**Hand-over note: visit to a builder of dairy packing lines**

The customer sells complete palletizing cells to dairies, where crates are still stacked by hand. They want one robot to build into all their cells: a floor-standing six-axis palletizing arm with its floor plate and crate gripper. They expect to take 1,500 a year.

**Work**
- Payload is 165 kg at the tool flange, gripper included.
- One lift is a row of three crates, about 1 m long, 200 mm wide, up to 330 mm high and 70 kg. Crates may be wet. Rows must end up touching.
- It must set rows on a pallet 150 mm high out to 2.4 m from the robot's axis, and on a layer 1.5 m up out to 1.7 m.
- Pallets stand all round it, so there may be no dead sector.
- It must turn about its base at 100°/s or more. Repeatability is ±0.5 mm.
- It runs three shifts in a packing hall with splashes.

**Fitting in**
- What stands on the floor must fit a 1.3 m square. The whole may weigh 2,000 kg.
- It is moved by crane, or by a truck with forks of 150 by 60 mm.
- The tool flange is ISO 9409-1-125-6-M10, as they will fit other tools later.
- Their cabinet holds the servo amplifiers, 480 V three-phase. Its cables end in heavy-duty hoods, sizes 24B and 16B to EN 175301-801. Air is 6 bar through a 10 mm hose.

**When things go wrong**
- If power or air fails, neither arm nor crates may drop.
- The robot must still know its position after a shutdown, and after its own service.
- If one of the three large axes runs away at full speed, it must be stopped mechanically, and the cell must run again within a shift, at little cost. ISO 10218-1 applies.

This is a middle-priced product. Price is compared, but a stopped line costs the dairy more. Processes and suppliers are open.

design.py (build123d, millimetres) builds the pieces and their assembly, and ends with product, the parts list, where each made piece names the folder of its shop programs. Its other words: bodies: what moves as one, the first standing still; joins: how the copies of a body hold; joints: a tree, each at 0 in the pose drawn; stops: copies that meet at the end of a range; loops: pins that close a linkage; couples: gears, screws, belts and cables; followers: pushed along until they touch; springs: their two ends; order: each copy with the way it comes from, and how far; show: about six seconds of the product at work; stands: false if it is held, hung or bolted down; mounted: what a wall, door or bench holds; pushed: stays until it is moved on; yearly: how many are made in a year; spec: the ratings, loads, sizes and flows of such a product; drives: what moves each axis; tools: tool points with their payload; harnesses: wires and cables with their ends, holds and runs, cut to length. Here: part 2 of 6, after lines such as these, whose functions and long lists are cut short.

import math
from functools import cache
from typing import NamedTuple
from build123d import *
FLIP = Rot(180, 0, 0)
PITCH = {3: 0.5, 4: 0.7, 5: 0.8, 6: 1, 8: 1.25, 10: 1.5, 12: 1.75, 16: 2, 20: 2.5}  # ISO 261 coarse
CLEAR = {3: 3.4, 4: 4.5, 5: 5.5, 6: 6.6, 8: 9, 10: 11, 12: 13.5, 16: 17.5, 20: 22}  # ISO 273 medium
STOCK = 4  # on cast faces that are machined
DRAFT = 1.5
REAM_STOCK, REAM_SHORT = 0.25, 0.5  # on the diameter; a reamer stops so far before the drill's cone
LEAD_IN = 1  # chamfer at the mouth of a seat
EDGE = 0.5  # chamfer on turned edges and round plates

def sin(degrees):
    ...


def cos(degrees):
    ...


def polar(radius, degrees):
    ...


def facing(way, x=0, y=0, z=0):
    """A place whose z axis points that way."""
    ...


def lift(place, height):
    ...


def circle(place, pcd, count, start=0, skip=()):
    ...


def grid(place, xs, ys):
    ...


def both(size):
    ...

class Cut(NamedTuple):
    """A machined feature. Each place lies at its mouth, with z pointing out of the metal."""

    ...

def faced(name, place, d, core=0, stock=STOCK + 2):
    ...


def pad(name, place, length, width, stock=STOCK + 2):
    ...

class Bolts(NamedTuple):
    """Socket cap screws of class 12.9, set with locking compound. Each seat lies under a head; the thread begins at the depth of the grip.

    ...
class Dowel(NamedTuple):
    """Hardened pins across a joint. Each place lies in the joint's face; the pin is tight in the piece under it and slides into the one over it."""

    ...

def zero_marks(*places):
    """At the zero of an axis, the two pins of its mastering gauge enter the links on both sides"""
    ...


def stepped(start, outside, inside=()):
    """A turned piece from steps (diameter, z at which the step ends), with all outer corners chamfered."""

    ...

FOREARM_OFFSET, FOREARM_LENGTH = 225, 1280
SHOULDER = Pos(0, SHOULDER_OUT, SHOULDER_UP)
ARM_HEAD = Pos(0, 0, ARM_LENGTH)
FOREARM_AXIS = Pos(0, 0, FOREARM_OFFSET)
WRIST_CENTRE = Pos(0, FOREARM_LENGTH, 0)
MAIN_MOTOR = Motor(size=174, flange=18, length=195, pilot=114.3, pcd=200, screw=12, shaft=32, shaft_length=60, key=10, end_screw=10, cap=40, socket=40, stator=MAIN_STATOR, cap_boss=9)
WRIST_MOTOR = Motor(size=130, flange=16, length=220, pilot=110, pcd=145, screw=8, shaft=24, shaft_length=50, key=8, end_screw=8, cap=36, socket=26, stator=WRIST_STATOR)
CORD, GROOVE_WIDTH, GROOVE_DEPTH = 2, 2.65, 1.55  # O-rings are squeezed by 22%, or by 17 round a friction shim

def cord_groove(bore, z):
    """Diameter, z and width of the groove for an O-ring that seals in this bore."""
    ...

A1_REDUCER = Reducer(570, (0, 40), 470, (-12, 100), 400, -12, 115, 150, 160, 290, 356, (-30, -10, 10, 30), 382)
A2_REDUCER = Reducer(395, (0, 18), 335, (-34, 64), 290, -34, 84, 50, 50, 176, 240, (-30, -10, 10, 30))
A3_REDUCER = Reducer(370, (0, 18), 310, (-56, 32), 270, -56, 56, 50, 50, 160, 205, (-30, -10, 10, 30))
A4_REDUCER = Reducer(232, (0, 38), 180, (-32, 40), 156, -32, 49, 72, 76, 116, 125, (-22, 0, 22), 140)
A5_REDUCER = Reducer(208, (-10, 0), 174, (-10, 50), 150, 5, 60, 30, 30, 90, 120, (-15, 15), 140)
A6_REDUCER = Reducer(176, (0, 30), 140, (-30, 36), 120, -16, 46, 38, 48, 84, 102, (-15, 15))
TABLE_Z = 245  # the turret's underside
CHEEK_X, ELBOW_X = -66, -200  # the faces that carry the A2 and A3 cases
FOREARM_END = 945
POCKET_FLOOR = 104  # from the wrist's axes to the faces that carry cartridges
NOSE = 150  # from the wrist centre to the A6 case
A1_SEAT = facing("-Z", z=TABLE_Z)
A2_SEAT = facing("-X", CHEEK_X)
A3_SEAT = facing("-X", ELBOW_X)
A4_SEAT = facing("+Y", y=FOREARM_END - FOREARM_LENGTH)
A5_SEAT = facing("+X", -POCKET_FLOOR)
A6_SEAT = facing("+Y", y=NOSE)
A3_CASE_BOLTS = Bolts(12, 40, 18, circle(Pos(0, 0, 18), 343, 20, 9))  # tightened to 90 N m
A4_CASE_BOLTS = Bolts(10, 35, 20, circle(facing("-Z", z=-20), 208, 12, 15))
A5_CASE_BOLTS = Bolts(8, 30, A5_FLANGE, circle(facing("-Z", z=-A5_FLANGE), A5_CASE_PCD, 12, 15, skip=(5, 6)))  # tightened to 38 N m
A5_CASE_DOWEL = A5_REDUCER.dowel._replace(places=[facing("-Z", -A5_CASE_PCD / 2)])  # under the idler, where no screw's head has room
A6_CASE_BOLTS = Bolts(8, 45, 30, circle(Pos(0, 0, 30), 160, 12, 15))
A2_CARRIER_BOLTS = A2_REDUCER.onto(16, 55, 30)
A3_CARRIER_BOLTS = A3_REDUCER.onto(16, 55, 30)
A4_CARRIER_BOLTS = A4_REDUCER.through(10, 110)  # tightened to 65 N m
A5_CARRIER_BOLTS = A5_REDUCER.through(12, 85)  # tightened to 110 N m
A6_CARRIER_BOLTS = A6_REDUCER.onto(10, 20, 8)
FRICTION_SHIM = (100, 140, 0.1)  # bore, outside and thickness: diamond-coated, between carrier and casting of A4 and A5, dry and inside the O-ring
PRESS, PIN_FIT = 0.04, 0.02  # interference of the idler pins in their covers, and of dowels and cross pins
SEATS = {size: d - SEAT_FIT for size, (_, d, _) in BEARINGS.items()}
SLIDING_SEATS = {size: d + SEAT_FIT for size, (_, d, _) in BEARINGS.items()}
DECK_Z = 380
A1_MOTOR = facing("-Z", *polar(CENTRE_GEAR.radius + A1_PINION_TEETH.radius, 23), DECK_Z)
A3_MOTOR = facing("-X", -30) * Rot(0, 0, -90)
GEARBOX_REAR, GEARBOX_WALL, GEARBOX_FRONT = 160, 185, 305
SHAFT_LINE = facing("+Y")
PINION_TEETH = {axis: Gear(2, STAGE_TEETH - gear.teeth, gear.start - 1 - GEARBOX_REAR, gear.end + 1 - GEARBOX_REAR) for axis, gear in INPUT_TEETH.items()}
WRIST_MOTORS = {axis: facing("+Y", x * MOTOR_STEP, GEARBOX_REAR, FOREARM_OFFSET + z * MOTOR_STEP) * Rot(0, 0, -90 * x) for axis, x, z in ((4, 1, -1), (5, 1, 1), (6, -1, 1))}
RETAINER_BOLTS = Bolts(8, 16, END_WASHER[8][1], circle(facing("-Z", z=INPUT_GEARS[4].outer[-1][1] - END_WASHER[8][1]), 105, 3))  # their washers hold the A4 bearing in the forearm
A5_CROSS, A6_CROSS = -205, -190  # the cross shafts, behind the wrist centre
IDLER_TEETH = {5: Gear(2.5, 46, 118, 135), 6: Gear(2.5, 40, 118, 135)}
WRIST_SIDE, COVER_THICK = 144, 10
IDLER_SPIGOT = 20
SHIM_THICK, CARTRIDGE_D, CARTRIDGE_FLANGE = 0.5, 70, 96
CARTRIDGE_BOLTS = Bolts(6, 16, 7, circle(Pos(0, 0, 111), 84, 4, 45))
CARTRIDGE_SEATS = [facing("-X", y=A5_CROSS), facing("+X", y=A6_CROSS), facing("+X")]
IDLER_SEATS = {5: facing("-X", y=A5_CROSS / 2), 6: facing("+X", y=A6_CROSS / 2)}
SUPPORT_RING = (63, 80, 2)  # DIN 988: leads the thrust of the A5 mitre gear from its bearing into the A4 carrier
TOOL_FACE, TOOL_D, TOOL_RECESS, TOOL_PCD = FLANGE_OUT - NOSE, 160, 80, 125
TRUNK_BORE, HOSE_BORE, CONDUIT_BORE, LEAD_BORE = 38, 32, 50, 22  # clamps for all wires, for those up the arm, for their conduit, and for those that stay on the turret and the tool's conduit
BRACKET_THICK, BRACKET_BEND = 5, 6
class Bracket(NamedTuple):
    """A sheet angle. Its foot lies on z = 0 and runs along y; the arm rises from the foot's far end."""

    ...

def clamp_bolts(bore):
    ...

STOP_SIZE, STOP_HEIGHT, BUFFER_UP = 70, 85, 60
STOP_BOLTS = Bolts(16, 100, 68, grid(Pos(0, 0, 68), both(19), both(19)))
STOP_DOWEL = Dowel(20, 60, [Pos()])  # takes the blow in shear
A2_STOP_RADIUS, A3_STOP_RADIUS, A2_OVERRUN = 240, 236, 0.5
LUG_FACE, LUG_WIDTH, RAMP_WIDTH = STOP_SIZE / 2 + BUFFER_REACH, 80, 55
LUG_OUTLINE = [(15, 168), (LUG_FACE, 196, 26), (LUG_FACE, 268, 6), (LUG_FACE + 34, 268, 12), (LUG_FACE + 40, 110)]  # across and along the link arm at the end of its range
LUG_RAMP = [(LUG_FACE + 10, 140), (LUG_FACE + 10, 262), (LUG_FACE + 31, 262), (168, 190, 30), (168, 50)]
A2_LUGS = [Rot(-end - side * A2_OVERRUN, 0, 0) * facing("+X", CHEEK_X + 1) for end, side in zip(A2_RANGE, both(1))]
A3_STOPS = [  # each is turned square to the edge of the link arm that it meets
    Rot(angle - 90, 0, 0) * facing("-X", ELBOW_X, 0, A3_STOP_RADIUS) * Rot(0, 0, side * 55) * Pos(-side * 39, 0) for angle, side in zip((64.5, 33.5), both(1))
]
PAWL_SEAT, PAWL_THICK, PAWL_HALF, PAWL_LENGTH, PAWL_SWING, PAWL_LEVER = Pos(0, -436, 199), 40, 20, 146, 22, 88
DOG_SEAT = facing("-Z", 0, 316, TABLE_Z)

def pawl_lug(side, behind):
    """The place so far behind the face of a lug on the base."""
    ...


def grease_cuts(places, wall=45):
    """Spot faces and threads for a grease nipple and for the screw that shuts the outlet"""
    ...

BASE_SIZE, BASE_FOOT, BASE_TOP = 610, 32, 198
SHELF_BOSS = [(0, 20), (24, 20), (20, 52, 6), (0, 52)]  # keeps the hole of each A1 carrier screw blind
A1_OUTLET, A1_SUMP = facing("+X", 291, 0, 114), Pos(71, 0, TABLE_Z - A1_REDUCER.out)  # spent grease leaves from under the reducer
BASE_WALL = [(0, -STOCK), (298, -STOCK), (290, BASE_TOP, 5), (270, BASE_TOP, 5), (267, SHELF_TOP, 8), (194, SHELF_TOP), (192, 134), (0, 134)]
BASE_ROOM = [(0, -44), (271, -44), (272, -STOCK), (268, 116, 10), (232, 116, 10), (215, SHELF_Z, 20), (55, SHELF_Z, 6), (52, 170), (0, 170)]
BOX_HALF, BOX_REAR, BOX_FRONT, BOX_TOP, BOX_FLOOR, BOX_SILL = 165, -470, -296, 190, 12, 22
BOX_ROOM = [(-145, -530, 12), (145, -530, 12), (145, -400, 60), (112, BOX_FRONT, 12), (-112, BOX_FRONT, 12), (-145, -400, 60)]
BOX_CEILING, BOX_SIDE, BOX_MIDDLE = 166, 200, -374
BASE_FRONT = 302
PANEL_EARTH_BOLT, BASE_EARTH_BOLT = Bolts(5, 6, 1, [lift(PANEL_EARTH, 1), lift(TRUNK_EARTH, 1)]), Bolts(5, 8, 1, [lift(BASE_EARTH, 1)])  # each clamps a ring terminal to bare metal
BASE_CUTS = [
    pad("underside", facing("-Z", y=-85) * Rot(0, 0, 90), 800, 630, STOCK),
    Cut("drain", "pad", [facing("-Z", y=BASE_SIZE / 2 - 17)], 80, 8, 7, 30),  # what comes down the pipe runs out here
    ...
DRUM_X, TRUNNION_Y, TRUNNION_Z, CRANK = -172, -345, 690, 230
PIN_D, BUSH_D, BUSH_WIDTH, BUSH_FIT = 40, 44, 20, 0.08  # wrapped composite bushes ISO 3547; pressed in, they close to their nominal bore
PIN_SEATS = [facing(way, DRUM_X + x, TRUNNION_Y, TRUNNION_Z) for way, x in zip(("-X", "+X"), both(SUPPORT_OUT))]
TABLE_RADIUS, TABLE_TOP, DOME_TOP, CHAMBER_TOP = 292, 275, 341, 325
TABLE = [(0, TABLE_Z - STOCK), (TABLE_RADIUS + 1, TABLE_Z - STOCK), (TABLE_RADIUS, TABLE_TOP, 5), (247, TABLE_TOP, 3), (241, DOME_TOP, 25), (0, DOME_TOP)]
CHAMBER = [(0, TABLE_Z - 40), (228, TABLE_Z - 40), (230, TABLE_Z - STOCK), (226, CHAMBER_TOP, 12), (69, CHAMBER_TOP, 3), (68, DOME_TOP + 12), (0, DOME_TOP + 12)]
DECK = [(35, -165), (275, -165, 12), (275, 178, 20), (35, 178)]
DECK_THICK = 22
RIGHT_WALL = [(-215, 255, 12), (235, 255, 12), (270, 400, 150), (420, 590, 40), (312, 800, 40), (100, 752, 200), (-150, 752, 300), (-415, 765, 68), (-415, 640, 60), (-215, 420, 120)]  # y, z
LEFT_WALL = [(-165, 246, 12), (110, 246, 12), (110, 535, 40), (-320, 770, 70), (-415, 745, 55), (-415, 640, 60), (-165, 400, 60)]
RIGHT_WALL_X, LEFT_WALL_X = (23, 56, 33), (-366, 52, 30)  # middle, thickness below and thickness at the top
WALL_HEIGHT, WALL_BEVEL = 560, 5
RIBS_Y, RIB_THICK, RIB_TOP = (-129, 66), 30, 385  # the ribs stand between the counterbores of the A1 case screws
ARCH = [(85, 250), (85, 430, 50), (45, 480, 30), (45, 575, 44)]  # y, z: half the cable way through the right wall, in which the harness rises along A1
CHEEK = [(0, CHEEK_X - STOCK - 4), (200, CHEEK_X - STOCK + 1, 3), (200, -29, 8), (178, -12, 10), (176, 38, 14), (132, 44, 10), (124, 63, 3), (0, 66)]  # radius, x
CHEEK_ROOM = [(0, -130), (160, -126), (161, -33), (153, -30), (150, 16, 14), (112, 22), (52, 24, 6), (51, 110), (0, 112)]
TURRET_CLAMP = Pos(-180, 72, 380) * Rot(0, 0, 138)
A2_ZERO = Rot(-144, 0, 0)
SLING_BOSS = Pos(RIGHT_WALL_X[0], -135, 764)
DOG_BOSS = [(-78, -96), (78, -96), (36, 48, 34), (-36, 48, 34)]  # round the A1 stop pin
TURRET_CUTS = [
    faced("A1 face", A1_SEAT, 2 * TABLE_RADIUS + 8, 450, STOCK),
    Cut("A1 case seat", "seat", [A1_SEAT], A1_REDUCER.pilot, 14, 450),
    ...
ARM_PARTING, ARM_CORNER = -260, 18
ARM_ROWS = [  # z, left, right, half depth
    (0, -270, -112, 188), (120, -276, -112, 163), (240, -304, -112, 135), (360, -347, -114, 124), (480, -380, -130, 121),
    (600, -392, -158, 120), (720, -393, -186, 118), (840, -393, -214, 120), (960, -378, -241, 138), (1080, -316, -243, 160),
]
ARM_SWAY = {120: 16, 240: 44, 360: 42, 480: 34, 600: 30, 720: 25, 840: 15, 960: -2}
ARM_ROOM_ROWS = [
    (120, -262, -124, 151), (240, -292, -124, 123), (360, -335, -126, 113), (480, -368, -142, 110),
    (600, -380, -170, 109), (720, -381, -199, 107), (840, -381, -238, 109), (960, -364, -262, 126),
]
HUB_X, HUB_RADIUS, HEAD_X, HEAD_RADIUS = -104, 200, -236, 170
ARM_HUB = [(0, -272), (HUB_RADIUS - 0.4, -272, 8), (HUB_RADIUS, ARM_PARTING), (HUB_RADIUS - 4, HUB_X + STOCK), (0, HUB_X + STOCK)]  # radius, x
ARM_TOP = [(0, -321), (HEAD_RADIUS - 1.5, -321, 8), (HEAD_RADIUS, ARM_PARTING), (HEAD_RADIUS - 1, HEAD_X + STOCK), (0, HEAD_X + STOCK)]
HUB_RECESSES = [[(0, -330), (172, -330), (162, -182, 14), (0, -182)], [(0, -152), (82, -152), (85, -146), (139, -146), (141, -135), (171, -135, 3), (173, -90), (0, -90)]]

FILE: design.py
HEAD_RECESSES = [[(0, -410), (140, -410), (130, -288, 10), (0, -288)], [(0, -258), (82, -258), (85, -252), (129, -252, 3), (131, -220), (0, -220)]]
CLEVIS, CLEVIS_SLOT, CLEVIS_RADIUS = (-274, -106), (-204, -140), 44
WINDOW_Z, WINDOW_SIZE = 590, (440, 70)  # the conduit is laid into the arm through it
ARM_COVER_SEAT, ARM_COVER_SIZE, ARM_COVER_THICK = facing("-X", -396, 0, 605), (124, 170), 3
ARM_COVER_BOLTS = Bolts(6, 12, ARM_COVER_THICK, grid(Pos(0, 0, ARM_COVER_THICK), both(50), both(70)))
ARM_CLAMPS = [facing("-X", x, 0, z) * Rot(0, 0, 90) for x, z in ((-348, 325), (-396, 860))]
ARM_EARTH = ARM_CLAMPS[0] * Pos(0, -43)
ARM_EARTH_BOLT = BASE_EARTH_BOLT._replace(seats=[lift(ARM_EARTH, 1)])
EQUIPMENT_THREADS = Cut("equipment threads", "tap", [facing("-Y", x, -91, z) for x, z in ((-357, 647), (-342, 628))], 8, 14)
BLANKING_SCREW = Bolts(10, 12, 0, [facing("-X", -392, -62, 710)])  # keeps a spare thread clean
A2_STOP = facing("+X", HUB_X, 0, A2_STOP_RADIUS)
EYE_PIN_SEAT = facing("+X", CLEVIS[1], -CRANK)
PIN_SCREW = facing("-Y", -240, -CRANK - CLEVIS_RADIUS)  # turned with the short leg of an angle key
PIN_GROOVE = (PIN_D - 3, PIN_SCREW.position.X - CLEVIS[0] - 5.5, 11)  # diameter, z and width, for the set screw
ARM_CUTS = [
    faced("hub face", facing("+X", HUB_X), 2 * HUB_RADIUS + 4, 340, STOCK),
    Cut("A2 carrier seat", "seat", [facing("+X", -135)], A2_REDUCER.carrier, 15, 160),
    faced("stop pad", A2_STOP, 146, 0, STOCK),
    faced("head face", ARM_HEAD * facing("+X", HEAD_X), 396, 250, 16),
    Cut("A3 carrier seat", "seat", [ARM_HEAD * facing("+X", HEAD_X)], A3_REDUCER.carrier, 20, 160),
    Cut("eye pin seat", "seat", [EYE_PIN_SEAT], PIN_D, 40),
    Cut("eye pin seat", "seat", [facing("-X", CLEVIS[0], -CRANK)], PIN_D, 74),
    pad("cover pad", ARM_COVER_SEAT, 140, 190, STOCK),
    *[pad("clamp pad", place, 46, 114, STOCK) for place in ARM_CLAMPS],
    *[cut for bolts in (A2_CARRIER_BOLTS.at(A2_SEAT), A3_CARRIER_BOLTS.at(ARM_HEAD * A3_SEAT)) for cut in (bolts.sunk(4), bolts.turned_round().clear(4))],
    STOP_BOLTS.at(A2_STOP).tapped(),
    STOP_DOWEL.at(A2_STOP).tight(),
    A2_REDUCER.dowel.at(A2_SEAT).tight(),
    A3_REDUCER.dowel.at(ARM_HEAD * A3_SEAT).tight(),
    zero_marks(A2_ZERO * Pos(-122, 0, HUB_RADIUS - 3), ARM_HEAD * facing("-Y", -250, -HEAD_RADIUS)),
    ARM_COVER_BOLTS.at(ARM_COVER_SEAT).tapped(),
    *[clamp_bolts(bore).at(place).tapped() for bore, place in zip((HOSE_BORE, CONDUIT_BORE), ARM_CLAMPS)],
    Cut("set screw thread", "tap", [PIN_SCREW], 10, 28),
    ARM_EARTH_BOLT.tapped(),
    EQUIPMENT_THREADS,
    BLANKING_SCREW.sunk(4)._replace(name="spot face"),
    BLANKING_SCREW.tapped(),
]

# ---------------------------------------------------------------- elbow housing

ELBOW_PARTING, GEARBOX_HALF, FRONT_WALL = -160, 138, 26
ELBOW_BELL = [(0, ELBOW_X - STOCK), (189, ELBOW_X - STOCK), (190, ELBOW_PARTING), (189.5, -150, 8), (172, -134, 20), (150, -106, 30), (100, -88, 10), (0, -88)]  # radius, x
ELBOW_ROOM = [(0, -250), (148, -250), (150, ELBOW_PARTING), (149, -144), (139, -141), (137, -118, 10), (90, -104, 10), (52, -102, 10), (48, 20), (0, 20)]
MOTOR_BLOCK = 186
BRIDGE = [(-60, 150), (30, 262, 40), (80, 304, 20), (300, 304, 10), (300, 86, 20), (160, -60)]  # y, z
BRIDGE_RIB = [(-155, 80), (-78, 80), (-98, 160, 40), (-155, 210)]  # x, z: from the motor block up the bell to the bridge
STOP_WEB = [(20, 170), (70, 256, 30), (144, 278, 20), (272, 200, 30), (250, 88, 20), (170, 20)]  # y, z: ties the stop pads to the bell
STOP_BACKING = [(20, 110), (20, 150), (60, 176, 20), (170, 150), (170, 70), (110, 40)]  # and behind them to the gearbox
GEARBOX_SECTION = [(-168, -141, 8), (140, -135, 134), (140, 135, 134), (-168, 141, 8)]  # x, z about the forearm's axis
GEARBOX_ROOM = [(-146, -122, 40), (123, -122, 121), (123, 122, 121), (-146, 122, 40)]
FOREARM_PILOT, FOREARM_SPIGOT = 200, 8
FOREARM_BOLTS = Bolts(10, 35, 20, circle(facing("+Y", y=GEARBOX_FRONT + 20), 250, 12, 15))
FOREARM_DOWEL = Dowel(10, 30, [facing("+Y", 0, GEARBOX_FRONT, 124) * Rot(0, 0, 90)], diamond=True)
BRACKET_SEAT = facing("-X", -181, 118, 282) * Rot(0, 0, 180)
HOSE_BRACKET = Bracket(84, 84, 137, Bolts(8, 20, BRACKET_THICK, grid(Pos(0, 11, BRACKET_THICK), both(26), [0])), 120)
BRACKET_CLAMP = BRACKET_SEAT * HOSE_BRACKET.clamp
ELBOW_CLAMP = facing("-Z", -40, 245, FOREARM_OFFSET - 135)
OUTLET_SEAT, OUTLET_SIZE = facing("+X", 137, 250, FOREARM_OFFSET), (56, 56, 40)  # air and tool signals
OUTLET_BOLTS = Bolts(5, 45, OUTLET_SIZE[2] - 2, grid(Pos(0, 0, OUTLET_SIZE[2] - 2), both(19), [0]))
A3_OUTLET = facing("+Y", -60, 90, 0)
GEARBOX_GREASE = [facing("-Y", x, GEARBOX_REAR, FOREARM_OFFSET + z) for x, z in ((-90, -35), (-40, -85))]
GEARBOX_MOUTH = FOREARM_AXIS * facing("+Y", y=GEARBOX_FRONT)
ELBOW_CUTS = [
    faced("A3 face", A3_SEAT, 384, 290, STOCK),
    Cut("A3 case seat", "seat", [A3_SEAT], A3_REDUCER.pilot, 58, 272),
    Cut("A3 planet room", "bore", [lift(A3_SEAT, -58)], 288, 15, 266),
    *[faced("stop pad", place, 130, 0, STOCK) for place in A3_STOPS],
    pad("bracket pad", BRACKET_SEAT * Pos(0, 19), 110, 40),
    pad("A3 motor face", A3_MOTOR * FLIP, 196, 196, STOCK),
    Cut("A3 motor seat", "seat", [A3_MOTOR * FLIP], MAIN_MOTOR.pilot, 6, 92),
    faced("gearbox front", GEARBOX_MOUTH, 290, 184, 9),
    Cut("O-ring recess", "bore", [GEARBOX_MOUTH], FOREARM_PILOT + 7, GROOVE_DEPTH, 184),
    Cut("forearm seat", "seat", [lift(GEARBOX_MOUTH, -GROOVE_DEPTH)], FOREARM_PILOT, FRONT_WALL, 184),
    Cut("shaft bearing seat", "seat", [lift(GEARBOX_MOUTH, GEARBOX_WALL + 12 - GEARBOX_FRONT)], SLIDING_SEATS["6906"], 12),
    pad("upper motor face", facing("-Y", 6, GEARBOX_REAR, FOREARM_OFFSET + 66), 278, 166, 9),
    pad("lower motor face", facing("-Y", 70, GEARBOX_REAR, FOREARM_OFFSET - 70), 162, 160, 9),
    Cut("wrist motor seats", "seat", [place * FLIP for place in WRIST_MOTORS.values()], WRIST_MOTOR.pilot, 5),
    *[Cut("pinion hole", "bore", [lift(place * FLIP, -5)], PINION_TEETH[axis].tip + 4, PINION_TEETH[axis].end - 3 if axis == 5 else 22) for axis, place in WRIST_MOTORS.items()],
    pad("clamp pad", ELBOW_CLAMP, 50, 76),
    pad("outlet pad", OUTLET_SEAT, 76, 76),
    A3_CASE_BOLTS.at(A3_SEAT).tapped(),
    MAIN_MOTOR.bolts.at(A3_MOTOR).tapped(),
    WRIST_MOTOR.bolts.at(*WRIST_MOTORS.values()).tapped(),
    FOREARM_BOLTS.at(FOREARM_AXIS).tapped(),
    STOP_BOLTS.at(*A3_STOPS).tapped(),
    STOP_DOWEL.at(*A3_STOPS).tight(),
    FOREARM_DOWEL.at(FOREARM_AXIS).tight(),
    zero_marks(facing("-Y", -180, -190)),
    HOSE_BRACKET.bolts.at(BRACKET_SEAT).tapped(),
    clamp_bolts(HOSE_BORE).at(ELBOW_CLAMP).tapped(),
    OUTLET_BOLTS.at(OUTLET_SEAT).tapped(),
    *grease_cuts([A3_OUTLET, *GEARBOX_GREASE]),
]

# ---------------------------------------------------------------- forearm and hose mast

FOREARM_REAR = GEARBOX_FRONT - FOREARM_SPIGOT
FOREARM_SKIN = [  # radius, y
    (0, FOREARM_REAR - 6), (137, FOREARM_REAR - 6), (137, 327, 3), (114, 333, 3), (110, 400, 300),
    (68, 650, 300), (68, 760, 90), (116, 880, 60), (116, FOREARM_END + 6), (0, FOREARM_END + 6),
]
FOREARM_ROOM = [(0, 230), (28, 232), (28, 324, 3), (102, 328, 14), (99, 400, 300), (57, 650, 300), (57, 764, 90), (84, 840, 40), (84, 1010), (0, 1014)]
CUP_Y = 868  # the cup keeps the A4 reducer's grease out of the forearm, and the reducer's case holds it in its seat
CUP_RIM = FOREARM_END + A4_REDUCER.body[0] - 0.2
SEAL_CUP = stepped(CUP_Y, [(A4_REDUCER.pilot - 0.12, CUP_RIM)], [(62, CUP_Y + 4), (72, CUP_Y + 13), (166, CUP_RIM)])
CUP_GROOVE = cord_groove(A4_REDUCER.pilot, CUP_Y + 5)
CUP_HOLES = Cut("grease holes", "drill", [facing(way, 0, y, CUP_Y + 31) for way, y in zip(("-Y", "+Y"), both(A4_REDUCER.pilot / 2))], 16, 9)  # they are set under the forearm's ports
A4_GREASE = [facing(way, 0, CUP_Y + 31, z) for way, z in zip(("-Z", "+Z"), both(113))]
MAST_Y, MAST_TOP, MAST_TIP, MAST_D, MAST_WALL, MAST_BEND = 618, 386, 1016, 32, 3, 64
MAST_SEAT, MAST_FOOT = Pos(0, 630, 96), (110, 170, 8)
MAST_BOLTS = Bolts(8, 20, MAST_FOOT[2], grid(Pos(0, 0, MAST_FOOT[2]), both(36), both(68)))
MAST_ROOT = MAST_SEAT.position.Z + MAST_FOOT[2]
FOREARM_BOSS = Pos(44, 385, 111)  # the forearm is slung from an eye bolt here
GUSSET = [(0, 0), (38, 0), (38, 10), (6, 125), (0, 125)]
MAST_UNDER = MAST_TOP - MAST_D / 2
BRACE = [(685, MAST_ROOT), (712, MAST_ROOT), (896, MAST_UNDER - 60, 20), (MAST_TIP, MAST_UNDER - 60, 6), (MAST_TIP, MAST_UNDER), (923, MAST_UNDER)]
BRACE_SEAT = facing("+X", -MAST_FOOT[2] / 2)
BRACE_CLAMP = facing("-Z", MAST_TIP - 18, MAST_UNDER - 31)  # the brace runs on to the tip, where the tool's conduit is clamped to it
SCREW_POCKETS = [
    Cut("screw pocket", "pad", [Rot(0, 15 + 30 * k, 0) * Pos(0, y, radius) for k in range(12)], length, 21.5, 7, 30)
    for y, radius, length in ((GEARBOX_FRONT + FOREARM_BOLTS.grip + 10, 137.5, 20), (FOREARM_END - A4_CASE_BOLTS.grip - 55, 117, 110))
]
FOREARM_CUTS = [
    faced("spigot face", facing("-Y", y=FOREARM_REAR), 282, 52),
    Cut("rear spigot", "spigot", [facing("-Y", y=FOREARM_REAR)], 284, FOREARM_SPIGOT, FOREARM_PILOT - 0.12),
    Cut("bearing seat", "seat", [facing("-Y", y=FOREARM_REAR)], SLIDING_SEATS["6911"], 13, 52),
    Cut("seal seat", "seat", [facing("-Y", y=FOREARM_REAR + 13)], 72, 9, 52),
    Cut("shaft way", "bore", [facing("-Y", y=FOREARM_REAR + 22)], 62, 10, 52),
    faced("A4 face", WRIST_CENTRE * A4_SEAT, 240, 164),
    Cut("A4 case seat", "seat", [WRIST_CENTRE * A4_SEAT], A4_REDUCER.pilot, FOREARM_END - CUP_Y, 164),
    pad("mast pad", MAST_SEAT, 116, 184),
    faced("eye bolt boss", FOREARM_BOSS, 38, 0, STOCK),
    Cut("eye bolt thread", "tap", [FOREARM_BOSS], 10, 16),
    *[bolts.turned_round().clear() for bolts in (FOREARM_BOLTS, A4_CASE_BOLTS.at(WRIST_CENTRE * A4_SEAT))],
    *SCREW_POCKETS,
    MAST_BOLTS.at(MAST_SEAT).tapped(),
    RETAINER_BOLTS.at(SHAFT_LINE).tapped(),
    FOREARM_DOWEL.sliding(),
    *grease_cuts(A4_GREASE, 25),
    zero_marks(Pos(0, FOREARM_END - 10, 116)),
]

# ---------------------------------------------------------------- wrist housing and tilt body

FORK_GAP, CASE_RIM = 91, 14  # half the gap between the fork's arms; the rim round each gear case
RING_FACE, RING_GAP = -71.5, 2.5  # x of the ring that holds the blind threads of the A5 case, and its gap to the tilt body
RING_THICK = POCKET_FLOOR + RING_FACE
MITRE_ROOM = (-245, -164)  # y; its rear wall keeps the holes of the A4 carrier screws blind
WRIST_REAR = FOREARM_END - FOREARM_LENGTH + A4_REDUCER.out - 6
GEAR_CASES = {5: ((0, 105), (A5_CROSS, 55)), 6: ((0, 55), (A6_CROSS, 55))}  # y and radius of each end, inside
WRIST_BELL = [(0, WRIST_REAR - 6), (116, WRIST_REAR - 6), (116, -270, 12), (84, -240, 40), (66, -185, 10), (0, -182)]  # radius, y
WRIST_ROOM = [(0, -362), (105, -350), (105, -275, 6), (86, -275, 6), (86, -302), (32, -302), (32, -240), (36, -170), (36, -151, 3), (0, -151)]
WRIST_WEDGE = [(-275, -62), (-162, -62, 20), (-126, -16, 10), (-125, 0), (-126, 16, 10), (-162, 62, 20), (-275, 62)]  # y, z: clears the nose at full tilt
COVER_SEATS = {5: facing("-X", -WRIST_SIDE), 6: facing("+X", WRIST_SIDE)}
GASKET_THICK, GASKET_GAP, COVER_DOWEL = 0.5, 0.4, (6, 20)
COVER_DIAMOND = Dowel(*COVER_DOWEL, [], diamond=True)  # the rear one of each cover's two pins

def cover_dowels(axis):
    (_, front), (back, rear) = GEAR_CASES[axis]
    return [Pos(y, 0, COVER_THICK) for y in (front + CASE_RIM / 2, back - rear - CASE_RIM / 2)]


def cover_bolts(axis):
    (_, front), (back, rear) = GEAR_CASES[axis]
    slant = math.degrees(math.asin((front - rear) / -back))
    ends = [(0, front, angle) for angle in (35, 90 + slant)] + [(back / 2, (front + rear) / 2, 90 + slant), (back, rear, 90 + slant), (back, rear, 150)]
    return Bolts(6, 20, COVER_THICK + GASKET_GAP, [Pos(y, 0, COVER_THICK) * Pos(*polar(radius + CASE_RIM / 2, side * angle)) for y, radius, angle in ends for side in both(1)])


def cover_grease(axis):
    """Inlet and outlet lie at opposite ends of the gear case."""
    return [Pos(y + side * (radius - 22), side * 25, COVER_THICK) for (y, radius), side in zip(GEAR_CASES[axis], (1, -1))]


def cover_cuts(axis):
    pin = Pos(GEAR_CASES[axis][1][0] / 2, 0, COVER_THICK)
    pins = Cut("dowel holes", "ream", cover_dowels(axis), COVER_DOWEL[0] + PIN_FIT, COVER_THICK)
    return [cover_bolts(axis).clear(), pins, Cut("idler pin hole", "ream", [pin], IDLER_SPIGOT, COVER_THICK), Cut("grease threads", "tap", cover_grease(axis), 6, COVER_THICK + 3)]


WRIST_MOUTH = facing("-Y", y=WRIST_REAR)
COVER_RECESS = Cut("recess", "bore", [Pos(0, 0, COVER_THICK)], 120, 3, edge=EDGE)  # in the A5 cover, about the axis
MITRE_GREASE = [facing("-Z", 0, -222, -72), facing("+Z", 0, -192, 64)]
WRIST_DRAINS = Cut("drain holes", "drill", circle(lift(WRIST_MOUTH, -14), 191, 2, 90), 6, 34)
WRIST_CUTS = [
    faced("rear face", WRIST_MOUTH, 240, 54),
    Cut("A4 carrier seat", "seat", [WRIST_MOUTH], A4_REDUCER.carrier, 6 + FRICTION_SHIM[2], 54),
    Cut("support ring recess", "bore", [lift(WRIST_MOUTH, -6)], SUPPORT_RING[1] + 0.5, SUPPORT_RING[2], 54),
    Cut("tube bearing seat", "seat", [lift(WRIST_MOUTH, -8)], SLIDING_SEATS["6207"], 17, 54),
    Cut("mitre way", "bore", [lift(WRIST_MOUTH, -25)], 68, 23, 54),
    Cut("bar bearing seat", "seat", [lift(WRIST_MOUTH, -141)], SLIDING_SEATS["6004"], 17),
    Cut("bearing relief", "sink", [lift(WRIST_MOUTH, -158)], 32, 1),
    *[pad("cover face", place * Pos(-78, 0, -GASKET_GAP), 420, 256, 7) for place in COVER_SEATS.values()],
    faced("A5 flange room", A5_SEAT * FLIP, A5_REDUCER.d + 3, 160, WRIST_SIDE - POCKET_FLOOR),
    Cut("A6 idler room", "bore", [lift(IDLER_SEATS[6], WRIST_SIDE)], IDLER_TEETH[6].tip + 6, 30, 90),
    Cut("A5 case seat", "seat", [A5_SEAT * FLIP], A5_REDUCER.pilot, RING_THICK + 0.5, 160),
    *[faced("cartridge face", lift(place, POCKET_FLOOR), 100, 54, 5) for place in CARTRIDGE_SEATS],
    *[Cut("cartridge seat", "seat", [lift(place, POCKET_FLOOR)], CARTRIDGE_D, depth, 54) for place, depth in zip(CARTRIDGE_SEATS, (88, 88, 26))],
    A4_CARRIER_BOLTS.at(A4_SEAT).tapped(),
    A5_CASE_BOLTS.at(A5_SEAT).tapped(),
    CARTRIDGE_BOLTS.at(*CARTRIDGE_SEATS).tapped(),
    *[cover_bolts(axis).at(place).tapped() for axis, place in COVER_SEATS.items()],
    Cut("dowel holes", "ream", [place * lift(dowel, -COVER_THICK - GASKET_GAP) for axis, place in COVER_SEATS.items() for dowel in cover_dowels(axis)], COVER_DOWEL[0] - PIN_FIT, 11),
    WRIST_DRAINS,
    A4_REDUCER.dowel.at(A4_SEAT).tight(),
    A5_CASE_DOWEL.at(A5_SEAT).tight(),
    *grease_cuts(MITRE_GREASE, 27),
    zero_marks(Pos(0, WRIST_REAR + 9, 116), Pos(-100, 0, 119)),
]

SKIRT_X, SKIRT_DEPTH = RING_FACE + RING_GAP, 18  # the skirt round the A5 case
TILT_LEFT, TILT_RIGHT = facing("-X", SKIRT_X), facing("+X", 77)
TILT_BARREL = [(0, SKIRT_X - 6), (100, SKIRT_X - 6), (100, -36, 20), (118, -14, 20), (118, 42, 36), (66, 70, 6), (64, 82), (0, 82)]  # radius, x
TILT_CHAMBER = [(0, -8), (105, -6, 14), (105, 36, 22), (0, 40)]
CHAMBER_BOSS = [(0, 30), (14, 30), (10, 43, 3), (0, 43)]  # keeps the hole of each A5 carrier screw blind
TILT_NOSE = [(0, 20), (56, 20), (62, 70, 30), (88, 108, 14), (88, NOSE + 6), (0, NOSE + 6)]  # radius, y
SWIVEL_BOSS = facing("+X", 90, 127)
SWIVEL_BOLTS = Bolts(6, 16, 8, grid(lift(SWIVEL_BOSS, 8), [0], both(9)))
A5_GREASE = [facing(way, 14, 0, z) for way, z in zip(("-Z", "+Z"), both(113))]  # the room behind the A5 reducer, with the last mitre pair
A6_GREASE = [facing(way, 0, POCKET_FLOOR + 9, z) for way, z in zip(("-Z", "+Z"), both(77))]
TILT_CUTS = [
    faced("left face", TILT_LEFT, 220, 164, 20),
    Cut("A5 case room", "bore", [TILT_LEFT], 180, SKIRT_DEPTH, 136),
    Cut("A5 carrier seat", "seat", [lift(TILT_LEFT, -SKIRT_DEPTH)], A5_REDUCER.carrier, 7 + FRICTION_SHIM[2], 56),
    faced("right face", TILT_RIGHT, 134, 56),
    Cut("seal and bearing seat", "seat", [TILT_RIGHT], SEATS["6914"], 26, 56),
    Cut("mitre chamber", "bore", [lift(TILT_RIGHT, -26)], 84, 1, 56),
    Cut("mitre chamber", "bore", [lift(TILT_RIGHT, -27)], 73, 36, 56),
    faced("A6 face", A6_SEAT, 184, 126),
    Cut("A6 case seat", "seat", [A6_SEAT], A6_REDUCER.pilot, 32, 86),
    Cut("cartridge face", "bore", [lift(A6_SEAT, -32)], 100, NOSE - 32 - POCKET_FLOOR, 56),
    Cut("cartridge seat", "seat", [facing("+Y", y=POCKET_FLOOR)], CARTRIDGE_D, 88, 56),
    faced("swivel boss", SWIVEL_BOSS, 46),
    SWIVEL_BOLTS.tapped(),
    A5_CARRIER_BOLTS.at(A5_SEAT).tapped(),
    A5_REDUCER.dowel.at(A5_SEAT).tight(),
    A6_CASE_BOLTS.at(A6_SEAT).tapped(),
    CARTRIDGE_BOLTS.at(facing("+Y")).tapped(),
    *grease_cuts(A5_GREASE + A6_GREASE, 30),
    zero_marks(Pos(-46, 0, 100), Pos(0, NOSE - 10, 88)),
]

# ---------------------------------------------------------------- gripper: z = 0 is the tool face

SWIVEL_HEIGHT, TOP_THICK, TOP_HALF, TOP_Y = 40, 15, 275, (-235, 320)
TOP_Z = -SWIVEL_HEIGHT - TOP_THICK
SWIVEL_D, SWIVEL_RING, SWIVEL_ARM = 180, (-18, -1), 26  # the rotary feed-through
SWIVEL_ROTOR = stepped(-SWIVEL_HEIGHT, [(SWIVEL_D, SWIVEL_RING[0] - 1), (TOOL_D, 0), (TOOL_RECESS - 0.04, 6)], [(50, 6)])
ANCHOR_SEAT = facing("-Y", SWIVEL_BOSS.position.X, -25, 68)  # a plate on the stator's arm carries the clamp of the tool's conduit
ANCHOR_OUTLINE = [(1, -30, 3), (166, -30, 5), (166, 30, 5), (120, 30, 20), (1, 4, 3)]
ANCHOR_BOLTS = Bolts(6, 16, BRACKET_THICK, grid(Pos(SWIVEL_ARM / 2, -13, BRACKET_THICK), [0], both(9)))
ANCHOR_CLAMP = facing("-Z", 150)
GRIPPER_BOLTS = Bolts(10, 70, -TOP_Z, circle(facing("-Z", z=TOP_Z), TOOL_PCD, 6))
DOWEL = Pos(*polar(TOOL_PCD / 2, 30))
# All that opens lies on the fork's side. The fixed jaw is a plain blade that goes down beside the last row and pushes it home; cases are up to 370 high.
# The fork opens 50 above the layer, and the rubber pads set the row down: 2 x 0.7 x 1,260 N against 790 N at rated payload
JAW_THICK, BLADE_THICK, JAW_HALF, JAW_POSTS, JAW_BANDS = 15, 12, 560, both(215), ((-200, -320), (-500, -600))
JAW_POST_WIDTH, PAD_SIZE = {"fixed": 200, "sliding": 100}, (1100, 90, 2)
JAW_Z, FIXED_JAW_Y, SLIDING_JAW_Y, JAW_STROKE = TOP_Z - 28, 144, -90, 50  # y of their inner faces
JAW_SEATS = {"fixed": facing("+Y", 0, FIXED_JAW_Y, JAW_Z) * Rot(0, 0, 180), "sliding": facing("-Y", 0, SLIDING_JAW_Y, JAW_Z)}
JAW_BOLTS = {
    which: Bolts(8, 30, thick, [Pos(x + dx, dy, thick) for x in JAW_POSTS for dx in both(38) for dy in both(10)]) for which, thick in zip(JAW_SEATS, (BLADE_THICK, JAW_THICK))
}
BLOCK_SIZE, CYLINDER_SIZE = (110, 40, 50), (118, 110, 54)
BLOCK_SEATS = [Pos(x, FIXED_JAW_Y - BLOCK_SIZE[1] / 2, TOP_Z) for x in JAW_POSTS]
BLOCK_BOLTS = Bolts(10, 30, TOP_THICK, grid(Pos(0, 0, TOP_THICK), both(20), [0]))
CYLINDER_SEATS = [Pos(x, SLIDING_JAW_Y + JAW_STROKE + 22 + CYLINDER_SIZE[1] / 2, TOP_Z) for x in JAW_POSTS]  # they draw the jaw shut
CYLINDER_BOLTS = Bolts(8, 25, TOP_THICK, grid(Pos(0, 0, TOP_THICK), both(26), both(40)))
RAIL_SIZE, CARRIAGE_SIZE, CARRIAGE_GAP, CARRIER_SIZE = (23, 180, 22), (48, 104.6, 40), 5.5, (50, 120, 50)  # profile rail 25 with long carriage: it bears the sliding jaw's moment
RAIL_SEATS = [Pos(x, SLIDING_JAW_Y - JAW_STROKE, TOP_Z) for x in both(125)]
RAIL_BOLTS = Bolts(6, 25, 13, grid(facing("-Z", z=-13), [0], (-60, 0, 60)))
CARRIER_SEATS = [Pos(seat.position.X, SLIDING_JAW_Y - JAW_THICK - CARRIER_SIZE[1] / 2, TOP_Z - CARRIAGE_SIZE[2]) for seat in RAIL_SEATS]
CARRIAGE_BOLTS = Bolts(6, 50, 43, grid(facing("-Z", z=-43), both(17.5), both(25)))
CARRIER_BOLTS = Bolts(8, 30, JAW_THICK, grid(facing("+Y", 0, CARRIER_SIZE[1] / 2 + JAW_THICK, -CARRIER_SIZE[2] / 2), both(12), both(13)))
FORK_Y, FORK_UP, FORK_OPEN, FORK_LENGTH, FORK_HALF, FORK_SHAFT, FORK_SHAFT_HALF = -145, 36.5, 40, 650, 470, 25, 540
FORK = Pos(0, FORK_Y, FORK_UP - SWIVEL_HEIGHT) * Rot(-FORK_OPEN, 0, 0)
FORK_ARM_THICK, FORK_BAR, TINE_D, TINE_LENGTH = 20, (30, 50), 16, 220
FORK_ARMS = [facing("+X", x) for x in (-FORK_HALF - FORK_ARM_THICK, FORK_HALF)]
FORK_BOLTS = Bolts(8, 35, FORK_ARM_THICK, [facing(way, x, 0, dz - FORK_LENGTH) for way, x in zip(("-X", "+X"), both(FORK_HALF + FORK_ARM_THICK)) for dz in both(14)])
LEVER_GAP, LEVER_LENGTH, LEVER_PIN = 13, 117, (20, 60)  # half the gap for the rod end; the levers swing evenly about the plumb line
LEVER = FORK * Rot(FORK_OPEN / 2, 0, 0)
FORK_LEVERS = [facing("+X", x) for x in (-LEVER_GAP - FORK_ARM_THICK, LEVER_GAP)]
FORK_PINS = [facing("+Y", x, 25) for x in both(FORK_HALF + FORK_ARM_THICK / 2)]
LEVER_PINS = [facing("+Y", x, 25) for x in both(LEVER_GAP + FORK_ARM_THICK / 2)]
TINES = [facing("+Y", x, -FORK_BAR[0] / 2, -FORK_LENGTH) for x in range(-420, 421, 120)]
TINE_SCREWS = [facing("-Z", tine.position.X, 0, -FORK_LENGTH - FORK_BAR[1] / 2) for tine in TINES]
PILLOW_SEATS = [Pos(x, FORK_Y, -SWIVEL_HEIGHT) for x in (*both(255), *both(80))]
PILLOW_SIZE, PILLOW_RING = (38, 84, 72), (40, -14.3, 19.8)  # UCPA205; its ring's diameter and ends
PILLOW_BOLTS = Bolts(10, 25, TOP_THICK, grid(facing("-Z", z=-TOP_THICK), [0], both(28)))
GRUB_THREAD = Cut("grub screw thread", "tap", [facing("+Y", 0, PILLOW_RING[0] / 2, 15.8)], 6, 9)
# The fork's cylinder, ISO 15552, hangs under the top plate and draws the fork shut: 2,720 N on 110 mm, against 170 N m from the heaviest row of cases
RAM_BORE, RAM_ROD, RAM_STROKE, RAM_SIZE, RAM_BODY, RAM_PIN = 80, 25, 80, 93, (36, 244), 16
RAM_FOOT, RAM_DROP = Pos(0, 272, TOP_Z), 63
RAM_PIVOT, RAM_EYE = lift(RAM_FOOT, -RAM_DROP).position, lift(LEVER, -LEVER_LENGTH).position
RAM, RAM_LENGTH = Plane(RAM_PIVOT, (1, 0, 0), RAM_EYE - RAM_PIVOT).location, (RAM_EYE - RAM_PIVOT).length
RAM_BOLTS = Bolts(10, 25, TOP_THICK, grid(Pos(0, 10, TOP_THICK), both(33), both(20)))
RAM_PORTS = [facing("-Z", x, -RAM_SIZE / 2 - 12, z) for x, z in zip(both(15), (RAM_BODY[1] - 30, RAM_BODY[0] + 4))]
SWITCH_SIZE, SWITCH_SLOT = (6, 30, 10), 4
JAW_PISTON = (20, 36)  # y of its faces in the cylinder with the jaw shut; the switch lies under its middle
JAW_SWITCH, RAM_SWITCH = facing("-Z", 22, sum(JAW_PISTON) / 2, SWITCH_SLOT - CYLINDER_SIZE[2]), facing("-Y", 32, SWITCH_SLOT - RAM_SIZE / 2, 100)
# Ribs stiffen the jaws' posts and the top plate between them; those of the jaws butt against the plate or the carrier above
RIB_SECTION, RIB_LENGTH, BLADE_RIB_LENGTH = (20, 50), 400, 220
RIB_BOLTS = Bolts(8, 55, 41.5, grid(Pos(0, 0, 41.5), [0], range(-180, 181, 90)))
BLADE_RIB_BOLTS = Bolts(8, 50, 38.5, grid(Pos(0, 0, 38.5), [0], range(-90, 91, 90)))
RIB_SEATS = {
    "top": [facing("-Z", x, 96, TOP_Z) for x in both(86)],
    "fixed": [facing("+Y", x, FIXED_JAW_Y + BLADE_THICK, TOP_Z - BLADE_RIB_LENGTH / 2) for x in JAW_POSTS],
    "sliding": [facing("-Y", seat.position.X, SLIDING_JAW_Y - JAW_THICK, seat.position.Z - CARRIER_SIZE[2] - RIB_LENGTH / 2) for seat in CARRIER_SEATS],
}


def rib_bolts(which):
    return (BLADE_RIB_BOLTS if which == "fixed" else RIB_BOLTS).at(*RIB_SEATS[which])


def rib_cuts(bolts):
    return [bolts.sunk(RIB_SECTION[1] - bolts.grip), bolts.clear()]


VALVE_SEAT, VALVE_SIZE = Pos(45, 205, -SWIVEL_HEIGHT), (84, 84, 60)
VALVE_BOLTS = Bolts(6, 25, TOP_THICK, grid(facing("-Z", z=-TOP_THICK), both(22), both(22)))
TOP_PLATE_BOLTS = [GRIPPER_BOLTS, BLOCK_BOLTS.at(*BLOCK_SEATS), CYLINDER_BOLTS.at(*CYLINDER_SEATS), PILLOW_BOLTS.at(*PILLOW_SEATS), RAM_BOLTS.at(RAM_FOOT), VALVE_BOLTS.at(VALVE_SEAT)]
DOWEL_HOLE = Cut("dowel hole", "ream", [DOWEL], 10, SWIVEL_HEIGHT)
TOP_PLATE_CUTS = [
    *[bolts.clear() for bolts in TOP_PLATE_BOLTS],
    RAIL_BOLTS.at(*RAIL_SEATS).tapped(TOP_THICK + 2),
    rib_bolts("top").tapped(TOP_THICK + 3),
    Cut("dowel hole", "ream", [lift(DOWEL, -SWIVEL_HEIGHT)], DOWEL_HOLE.d - PIN_FIT, TOP_THICK),
]
SWIVEL_HOLES = [Cut("holes for M10", "drill", circle(Pos(), TOOL_PCD, 6), CLEAR[10], SWIVEL_HEIGHT), DOWEL_HOLE]
ON_FLANGE = facing("-Z", z=TOOL_FACE)
TOOL_FLANGE_CUTS = [
    A6_CARRIER_BOLTS.sunk(11),
    A6_CARRIER_BOLTS.clear(),
    GRIPPER_BOLTS.at(ON_FLANGE).tapped(25),
    DOWEL_HOLE._replace(places=[ON_FLANGE * DOWEL * FLIP], depth=22),
    A6_REDUCER.dowel.tight(),
    zero_marks(facing("-Y", 0, -TOOL_D / 2, TOOL_FACE - 10)),
]
JAW_THREADS = {which: bolts._replace(seats=bolts.seats[:4]).at(JAW_SEATS[which]) for which, bolts in JAW_BOLTS.items()}
JAW_BLOCK_CUTS = [BLOCK_BOLTS.tapped(), JAW_THREADS["fixed"].at(BLOCK_SEATS[1].inverse()).tapped()]
JAW_CARRIER_CUTS = [CARRIAGE_BOLTS.sunk(CARRIER_SIZE[2] - CARRIAGE_BOLTS.grip), CARRIAGE_BOLTS.clear(), CARRIER_BOLTS.tapped()]
JAW_CUTS = {which: [bolts.clear(), rib_bolts(which).at(JAW_SEATS[which].inverse()).tapped(bolts.grip + 3)] for which, bolts in JAW_BOLTS.items()}
JAW_CUTS["sliding"].append(CARRIER_BOLTS.at(*CARRIER_SEATS).at(JAW_SEATS["sliding"].inverse()).clear())
SLIDE_THREADS = JAW_THREADS["sliding"].at(CYLINDER_SEATS[0].inverse()).tapped()
FORK_ARM_OUTLINE = [(-15, -FORK_LENGTH - 28, 5), (15, -FORK_LENGTH - 28, 5), (25, 28, 22), (-25, 28, 22)]
FORK_ARM_CUTS = [
    Cut("shaft hole", "drill", [Pos(0, 0, FORK_ARM_THICK)], FORK_SHAFT + 0.3, FORK_ARM_THICK),
    FORK_BOLTS._replace(seats=FORK_BOLTS.seats[2:]).at(FORK_ARMS[1].inverse()).clear(),
    Cut("pin hole", "ream", [FORK_ARMS[1].inverse() * FORK_PINS[1]], 8, 50),
]
LEVER_OUTLINE = [(-21, -LEVER_LENGTH - 22, 20), (21, -LEVER_LENGTH - 22, 20), *FORK_ARM_OUTLINE[2:]]
LEVER_CUTS = [FORK_ARM_CUTS[0], Cut("rod pin hole", "ream", [Pos(0, -LEVER_LENGTH, FORK_ARM_THICK)], LEVER_PIN[0] - PIN_FIT, FORK_ARM_THICK), FORK_ARM_CUTS[2]]
SHAFT_PINS = FORK_PINS + [FORK.inverse() * LEVER * place for place in LEVER_PINS]
FORK_SHAFT_CUTS = [Cut("pin holes", "ream", [facing("+X").inverse() * lift(place, FORK_SHAFT / 2 - 25) for place in SHAFT_PINS], 8 - PIN_FIT, FORK_SHAFT)]
FORK_BAR_CUTS = [FORK_BOLTS.tapped(), Cut("tine holes", "drill", [place * FLIP for place in TINES], TINE_D + 0.25, FORK_BAR[0]), Cut("set screw threads", "tap", TINE_SCREWS, 8, 21)]


# ---------------------------------------------------------------- sketches and features


def outline(corners, plane=Plane.XY):
    """A sketch through corners (u, v) or (u, v, radius of the corner)."""
    points = [Vector(*corner[:2]) for corner in corners]
    ends, edges = [], []
    for k, corner in enumerate(corners):
        here = points[k]
        if len(corner) < 3:
            ends.append((here, here))
            continue
        back, on = (points[k - 1] - here).normalized(), (points[(k + 1) % len(points)] - here).normalized()
        half = back.get_angle(on) / 2
        ends.append(tuple(here + way * (corner[2] * cos(half) / sin(half)) for way in (back, on)))
        edges.append(Edge.make_three_point_arc(ends[-1][0], here + (back + on).normalized() * (corner[2] / sin(half) - corner[2]), ends[-1][1]))
    edges += [Edge.make_line(ends[k - 1][1], ends[k][0]) for k in range(len(ends))]
    face = Face(Wire(edges))
    return plane.location * (face if face.normal_at().Z > 0 else -face)


def round_body(profile, place=Pos()):
    """A profile (radius, z) revolved about the z axis of a place."""
    return place * Solid.revolve(outline(profile, Plane.XZ), 360, Axis.Z)


def round_casting(profile, place=Pos()):
    """A round body that lies in the mould's parting, with draft on its ends."""
    start, end, half = profile[0][1], profile[-1][1], max(corner[0] for corner in profile) + 5
    side = [(half, start + half * sin(DRAFT)), (half, end - half * sin(DRAFT))]
    gable = outline([(0, start + 0.2), *side, (0, end - 0.2), *[(-y, z) for y, z in side[::-1]]], Plane.YZ.offset(-half))
    return place * (round_body(profile) & Solid.extrude(gable, (2 * half, 0, 0)))


def rectangle(width, height, radius, x=0, y=0):
    return [(x + u * width / 2, y + v * height / 2, radius) for u, v in ((-1, -1), (1, -1), (1, 1), (-1, 1))]


def drafted(corners, place, height, below=0, draft=DRAFT):
    """A block that rises from a place, and sinks below it, with draft both ways."""
    with BuildPart() as block:
        for amount in filter(None, (height, -below)):
            sketch = outline(corners, Plane(place))
            extrude(sketch if amount > 0 else -sketch, abs(amount), taper=draft)
    return block.part


def two_circles(first, second, grow=0):
    """The sketch round two circles (x, radius) on the x axis, the first to the right."""
    (x1, r1), (x2, r2) = ((x, radius + grow) for x, radius in (first, second))
    angle = 90 + math.degrees(math.asin((r1 - r2) / (x1 - x2)))
    (a, b), (c, d) = ([Vector(x, 0) + Vector(polar(radius, side * angle)) for side in both(1)] for x, radius in ((x1, r1), (x2, r2)))
    return Face(Wire([Edge.make_three_point_arc(a, (x1 + r1, 0), b), Edge.make_line(b, d), Edge.make_three_point_arc(d, (x2 - r2, 0), c), Edge.make_line(c, a)]))


def section(turned):
    """Half the section of a turned piece."""
    inner = turned.inner or [(0, turned.outer[0][1]), (0, turned.outer[-1][1])]
    return outline(turned.outer + inner[::-1], Plane.XZ)


def ring(outer, inner, start, end):
    return round_body([(inner / 2, start), (outer / 2, start), (outer / 2, end), (inner / 2, end)])


def cutter(cut):
    """The room that one feature of a cut takes."""
    r = cut.d / 2
    if cut.kind == "pad":
        return Solid.extrude(outline(rectangle(cut.length, cut.d, cut.core)), (0, 0, -cut.depth))
    if cut.kind == "keyway":
        return Solid.extrude(two_circles((cut.length / 2 - r, r), (r - cut.length / 2, r)), (0, 0, -cut.depth))
    if cut.kind == "spigot":
        return round_body([(cut.core / 2 - LEAD_IN, 0), (cut.core / 2, -LEAD_IN), (cut.core / 2, -cut.depth), (r, -cut.depth), (r, 0)])
    if cut.kind == "seat":
        return round_body([(0, 0), (0, -cut.depth), (r, -cut.depth), (r, -LEAD_IN), (r + LEAD_IN, 0)])
    if cut.kind == "tap":
        core, drilled = r - PITCH[cut.d] / 2, cut.depth + 2 * PITCH[cut.d]
        return round_body([(0, 0), (0, -drilled - 0.6 * core), (core, -drilled), (core, -cut.depth), (r, -cut.depth), (r, 0)])
    if cut.kind == "ream":
        core = (round(cut.d) - REAM_STOCK) / 2
        return round_body([(0, 0), (0, -cut.depth - REAM_SHORT - 0.6 * core), (core, -cut.depth - REAM_SHORT), (core, -cut.depth), (r, -cut.depth), (r, 0)])
    if cut.blind:
        return round_body([(0, 0), (0, -cut.depth - 0.6 * r), (r, -cut.depth), (r, 0)])
    return ring(cut.d, 0, -cut.depth, 0)


def machine(*cuts):
    """Takes the cuts out of the part that is being built."""
    for cut in cuts:
        tool = cutter(cut)
        add([place * tool for place in cut.places], mode=Mode.SUBTRACT)
        if cut.edge:
            add([round_body([(0, 0), (0, -cut.edge), (cut.d / 2, -cut.edge), (cut.d / 2 + cut.edge, 0)], place) for place in cut.places], mode=Mode.SUBTRACT)


# ---------------------------------------------------------------- castings

ALONG_X, ALONG_Y = facing("+X"), facing("+Y")


def base_casting():
    floor = Pos(0, 0, -STOCK)
    with BuildPart() as base:
        add(drafted(rectangle(BASE_SIZE, BASE_SIZE, 70), floor, BASE_FOOT + STOCK))
        add(drafted(rectangle(2 * BOX_HALF, 280, 6, y=BOX_REAR + 136), floor, BOX_TOP + STOCK, draft=1.1))
        add(drafted(rectangle(2 * BOX_SIDE + 14, 166, 14, y=BOX_MIDDLE), floor, BOX_TOP + STOCK, draft=1.1))
        add(drafted(rectangle(236, 80, 8, y=BASE_FRONT - 32), floor, 172))
        add(round_body([(0, -10), (280, -10), (280, 210), (0, 210)]), mode=Mode.SUBTRACT)
        revolve(outline(BASE_WALL, Plane.XZ))
        add(round_body([(0, -12), (33, -12), (32, STOCK), (0, STOCK)], PAWL_SEAT))
        for side in both(1):
            add(drafted(rectangle(84, 80, 8), lift(pawl_lug(side, 37), -12), PAWL_THICK + 12))
            add(drafted(rectangle(98, 94, 15), lift(pawl_lug(side, 37), -10), 8, draft=45))
    return base.part


def base_cores():
    """The room under the shelf is open below, and the connector box to the rear."""
    with BuildPart() as room:
        revolve(outline(BASE_ROOM, Plane.XZ))
        add([round_body(SHELF_BOSS, A1_SEAT * seat) for seat in A1_REDUCER.seats(A1_REDUCER.out)], mode=Mode.SUBTRACT)
        add(A1_OUTLET * ring(36, 0, -100, 0), mode=Mode.SUBTRACT)
    with BuildPart() as box:
        extrude(outline(BOX_ROOM, Plane.XY.offset(BOX_FLOOR)), BOX_CEILING - BOX_FLOOR)
        fillet(box.edges().filter_by(Axis.Z, reverse=True), 10)
        extrude(outline(rectangle(200, 2 * BOX_SILL, 4, BOX_REAR - 78), Plane.YZ), BOX_HALF, both=True, mode=Mode.SUBTRACT)
        add(round_body([(0, -50), (28, -50, 6), (34, -20), (0, -20)], PAWL_SEAT), mode=Mode.SUBTRACT)
    return [room.part, box.part]


def make_base():
    with BuildPart() as base:
        add(base_casting())
        add(base_cores(), mode=Mode.SUBTRACT)
        machine(*BASE_CUTS)
    return base.part


def turret_wall(corners, middle, below, above):
    """A wall that thins upward, with bevelled rims."""
    lean, rim = math.degrees(math.atan2((below - above) / 2, WALL_HEIGHT)), outline(corners)
    flank = Face(rim.outer_wire().offset_2d(-WALL_BEVEL))
    sections = []
    for side in both(1):
        leaning = Pos(middle, 0, TABLE_Z) * Rot(0, -side * lean, 0) * Pos(0, 0, -TABLE_Z)
        sections += [leaning * facing("+X", side * (below / 2 - back)) * face for face, back in ((rim, WALL_BEVEL), (flank, 0))[::side]]
    with BuildPart() as wall:
        loft(sections, ruled=True)
    return wall.part


def turret_casting():
    with BuildPart() as turret:
        add(turret_wall(RIGHT_WALL, *RIGHT_WALL_X))
        add(drafted(DECK, Pos(0, 0, DECK_Z - DECK_THICK), DECK_THICK + STOCK))
        extrude(outline(ARCH + [(-y, *rest) for y, *rest in ARCH[::-1]], Plane.YZ.offset(-20)), 102, mode=Mode.SUBTRACT)
        revolve(outline(TABLE, Plane.XZ))
        add(round_body([(0, TABLE_TOP - 5), (74, TABLE_TOP - 5), (72, DECK_Z - 5), (0, DECK_Z - 5)], Pos(A1_MOTOR.position.X, A1_MOTOR.position.Y)))
        add(turret_wall(LEFT_WALL, *LEFT_WALL_X))
        for y in RIBS_Y:
            add(drafted(rectangle(215, RIB_THICK, 6, -267, y), Pos(0, 0, 252), RIB_TOP - 252))
        add(drafted(rectangle(42, 96, 10), lift(TURRET_CLAMP, -70), 70 + STOCK))
        add(round_body(CHEEK, SHOULDER * ALONG_X))
        for side, place in zip(both(1), A2_LUGS):
            for corners, width in ((LUG_OUTLINE, LUG_WIDTH), (LUG_RAMP, RAMP_WIDTH)):
                extrude(outline([(side * y, *rest) for y, *rest in corners], Plane(SHOULDER * place)), width)
        add(drafted(DOG_BOSS, lift(DOG_SEAT, STOCK) * FLIP, 70))
        add(round_body([(0, -50), (22, -50, 10), (30, -20, 20), (29, 0, 4), (0, 0)], SLING_BOSS))
        for place in PIN_SEATS:
            add(round_body([(0, -52), (58, -50, 6), (63, -24), (60, STOCK - 1, 3), (0, STOCK + 1)], place))
    return turret.part


def turret_cores():
    pinion_room = round_body([(0, 272), (42, 272, 4), (43, DECK_Z), (41, DECK_Z + 40), (0, DECK_Z + 40)], Pos(A1_MOTOR.position.X, A1_MOTOR.position.Y))
    return [round_body(CHAMBER) + pinion_room, round_body(CHEEK_ROOM, SHOULDER * ALONG_X)]


def make_turret():
    with BuildPart() as turret:
        add(turret_casting())
        add(turret_cores(), mode=Mode.SUBTRACT)
        machine(*TURRET_CUTS)
    return turret.part


def arm_section(z, left, right, half, widest=ARM_PARTING, radius=ARM_CORNER):
    """The link arm's section: it leans in both ways from its widest line."""
    side = [(left, half - (widest - left) * sin(DRAFT), min(radius, 0.6 * (widest - left))), (widest, half), (right, half - (right - widest) * sin(DRAFT), min(radius, 0.6 * (right - widest)))]
    return outline(side + [(x, -y, *rest) for x, y, *rest in side[::-1]], Plane(Pos(0, ARM_SWAY.get(z, 0), z)))

def arm_casting():
    with BuildPart() as arm:
        loft([arm_section(*row) for row in ARM_ROWS])
        add(round_body(ARM_HUB, ALONG_X))
        add(round_body(ARM_TOP, ARM_HEAD * ALONG_X))
        lug = [(-150, -110), (-150, 110), (-CRANK - CLEVIS_RADIUS, 28, 42), (-CRANK - CLEVIS_RADIUS, -28, 42)]
        add(drafted(lug, facing("+X", ARM_PARTING), CLEVIS[1] - ARM_PARTING, ARM_PARTING - CLEVIS[0]))
        add(drafted(rectangle(STOP_SIZE + 32, 84, 8, y=-6), lift(A2_STOP, -34), 34 + STOCK))
        add(drafted(rectangle(132, 180, 20), lift(ARM_COVER_SEAT, -14), 14 + STOCK))
        for place in ARM_CLAMPS:
            add(drafted(rectangle(40, 106, 14), lift(place, -28), 28 + STOCK))
        for place, recesses in ((ALONG_X, HUB_RECESSES), (ARM_HEAD * ALONG_X, HEAD_RECESSES)):
            add([round_body(recess, place) for recess in recesses], mode=Mode.SUBTRACT)
            add(round_body([(0, -400), (52, -400), (46, ARM_PARTING), (54, -100), (0, -100)], place), mode=Mode.SUBTRACT)
    return arm.part


def arm_cores():
    with BuildPart() as room:
        loft([outline(rectangle(right - left, 2 * half, 14, (left + right) / 2, ARM_SWAY.get(z, 0)), Plane.XY.offset(z)) for z, left, right, half in ARM_ROOM_ROWS])
        add([place * ring(d, 0, -420, -80) for place, d in ((ALONG_X, 380), (ARM_HEAD * ALONG_X, 312))], mode=Mode.SUBTRACT)
        add(drafted(rectangle(STOP_SIZE + 24, 120, 8, y=24), A2_STOP * FLIP, 50), mode=Mode.SUBTRACT)
        add(drafted(rectangle(WINDOW_SIZE[1] + 4, WINDOW_SIZE[0], 30), facing("-X", -320, 0, WINDOW_Z), 140))
    with BuildPart() as slot:
        extrude(outline(rectangle(200, 250, 10, -230), Plane.YZ.offset(CLEVIS_SLOT[0])), CLEVIS_SLOT[1] - CLEVIS_SLOT[0])
        add(ALONG_X * ring(372, 0, -300, -100), mode=Mode.SUBTRACT)
    return [room.part, slot.part]


def make_link_arm():
    with BuildPart() as arm:
        add(arm_casting())
        add(arm_cores(), mode=Mode.SUBTRACT)
        machine(*ARM_CUTS)
    return arm.part
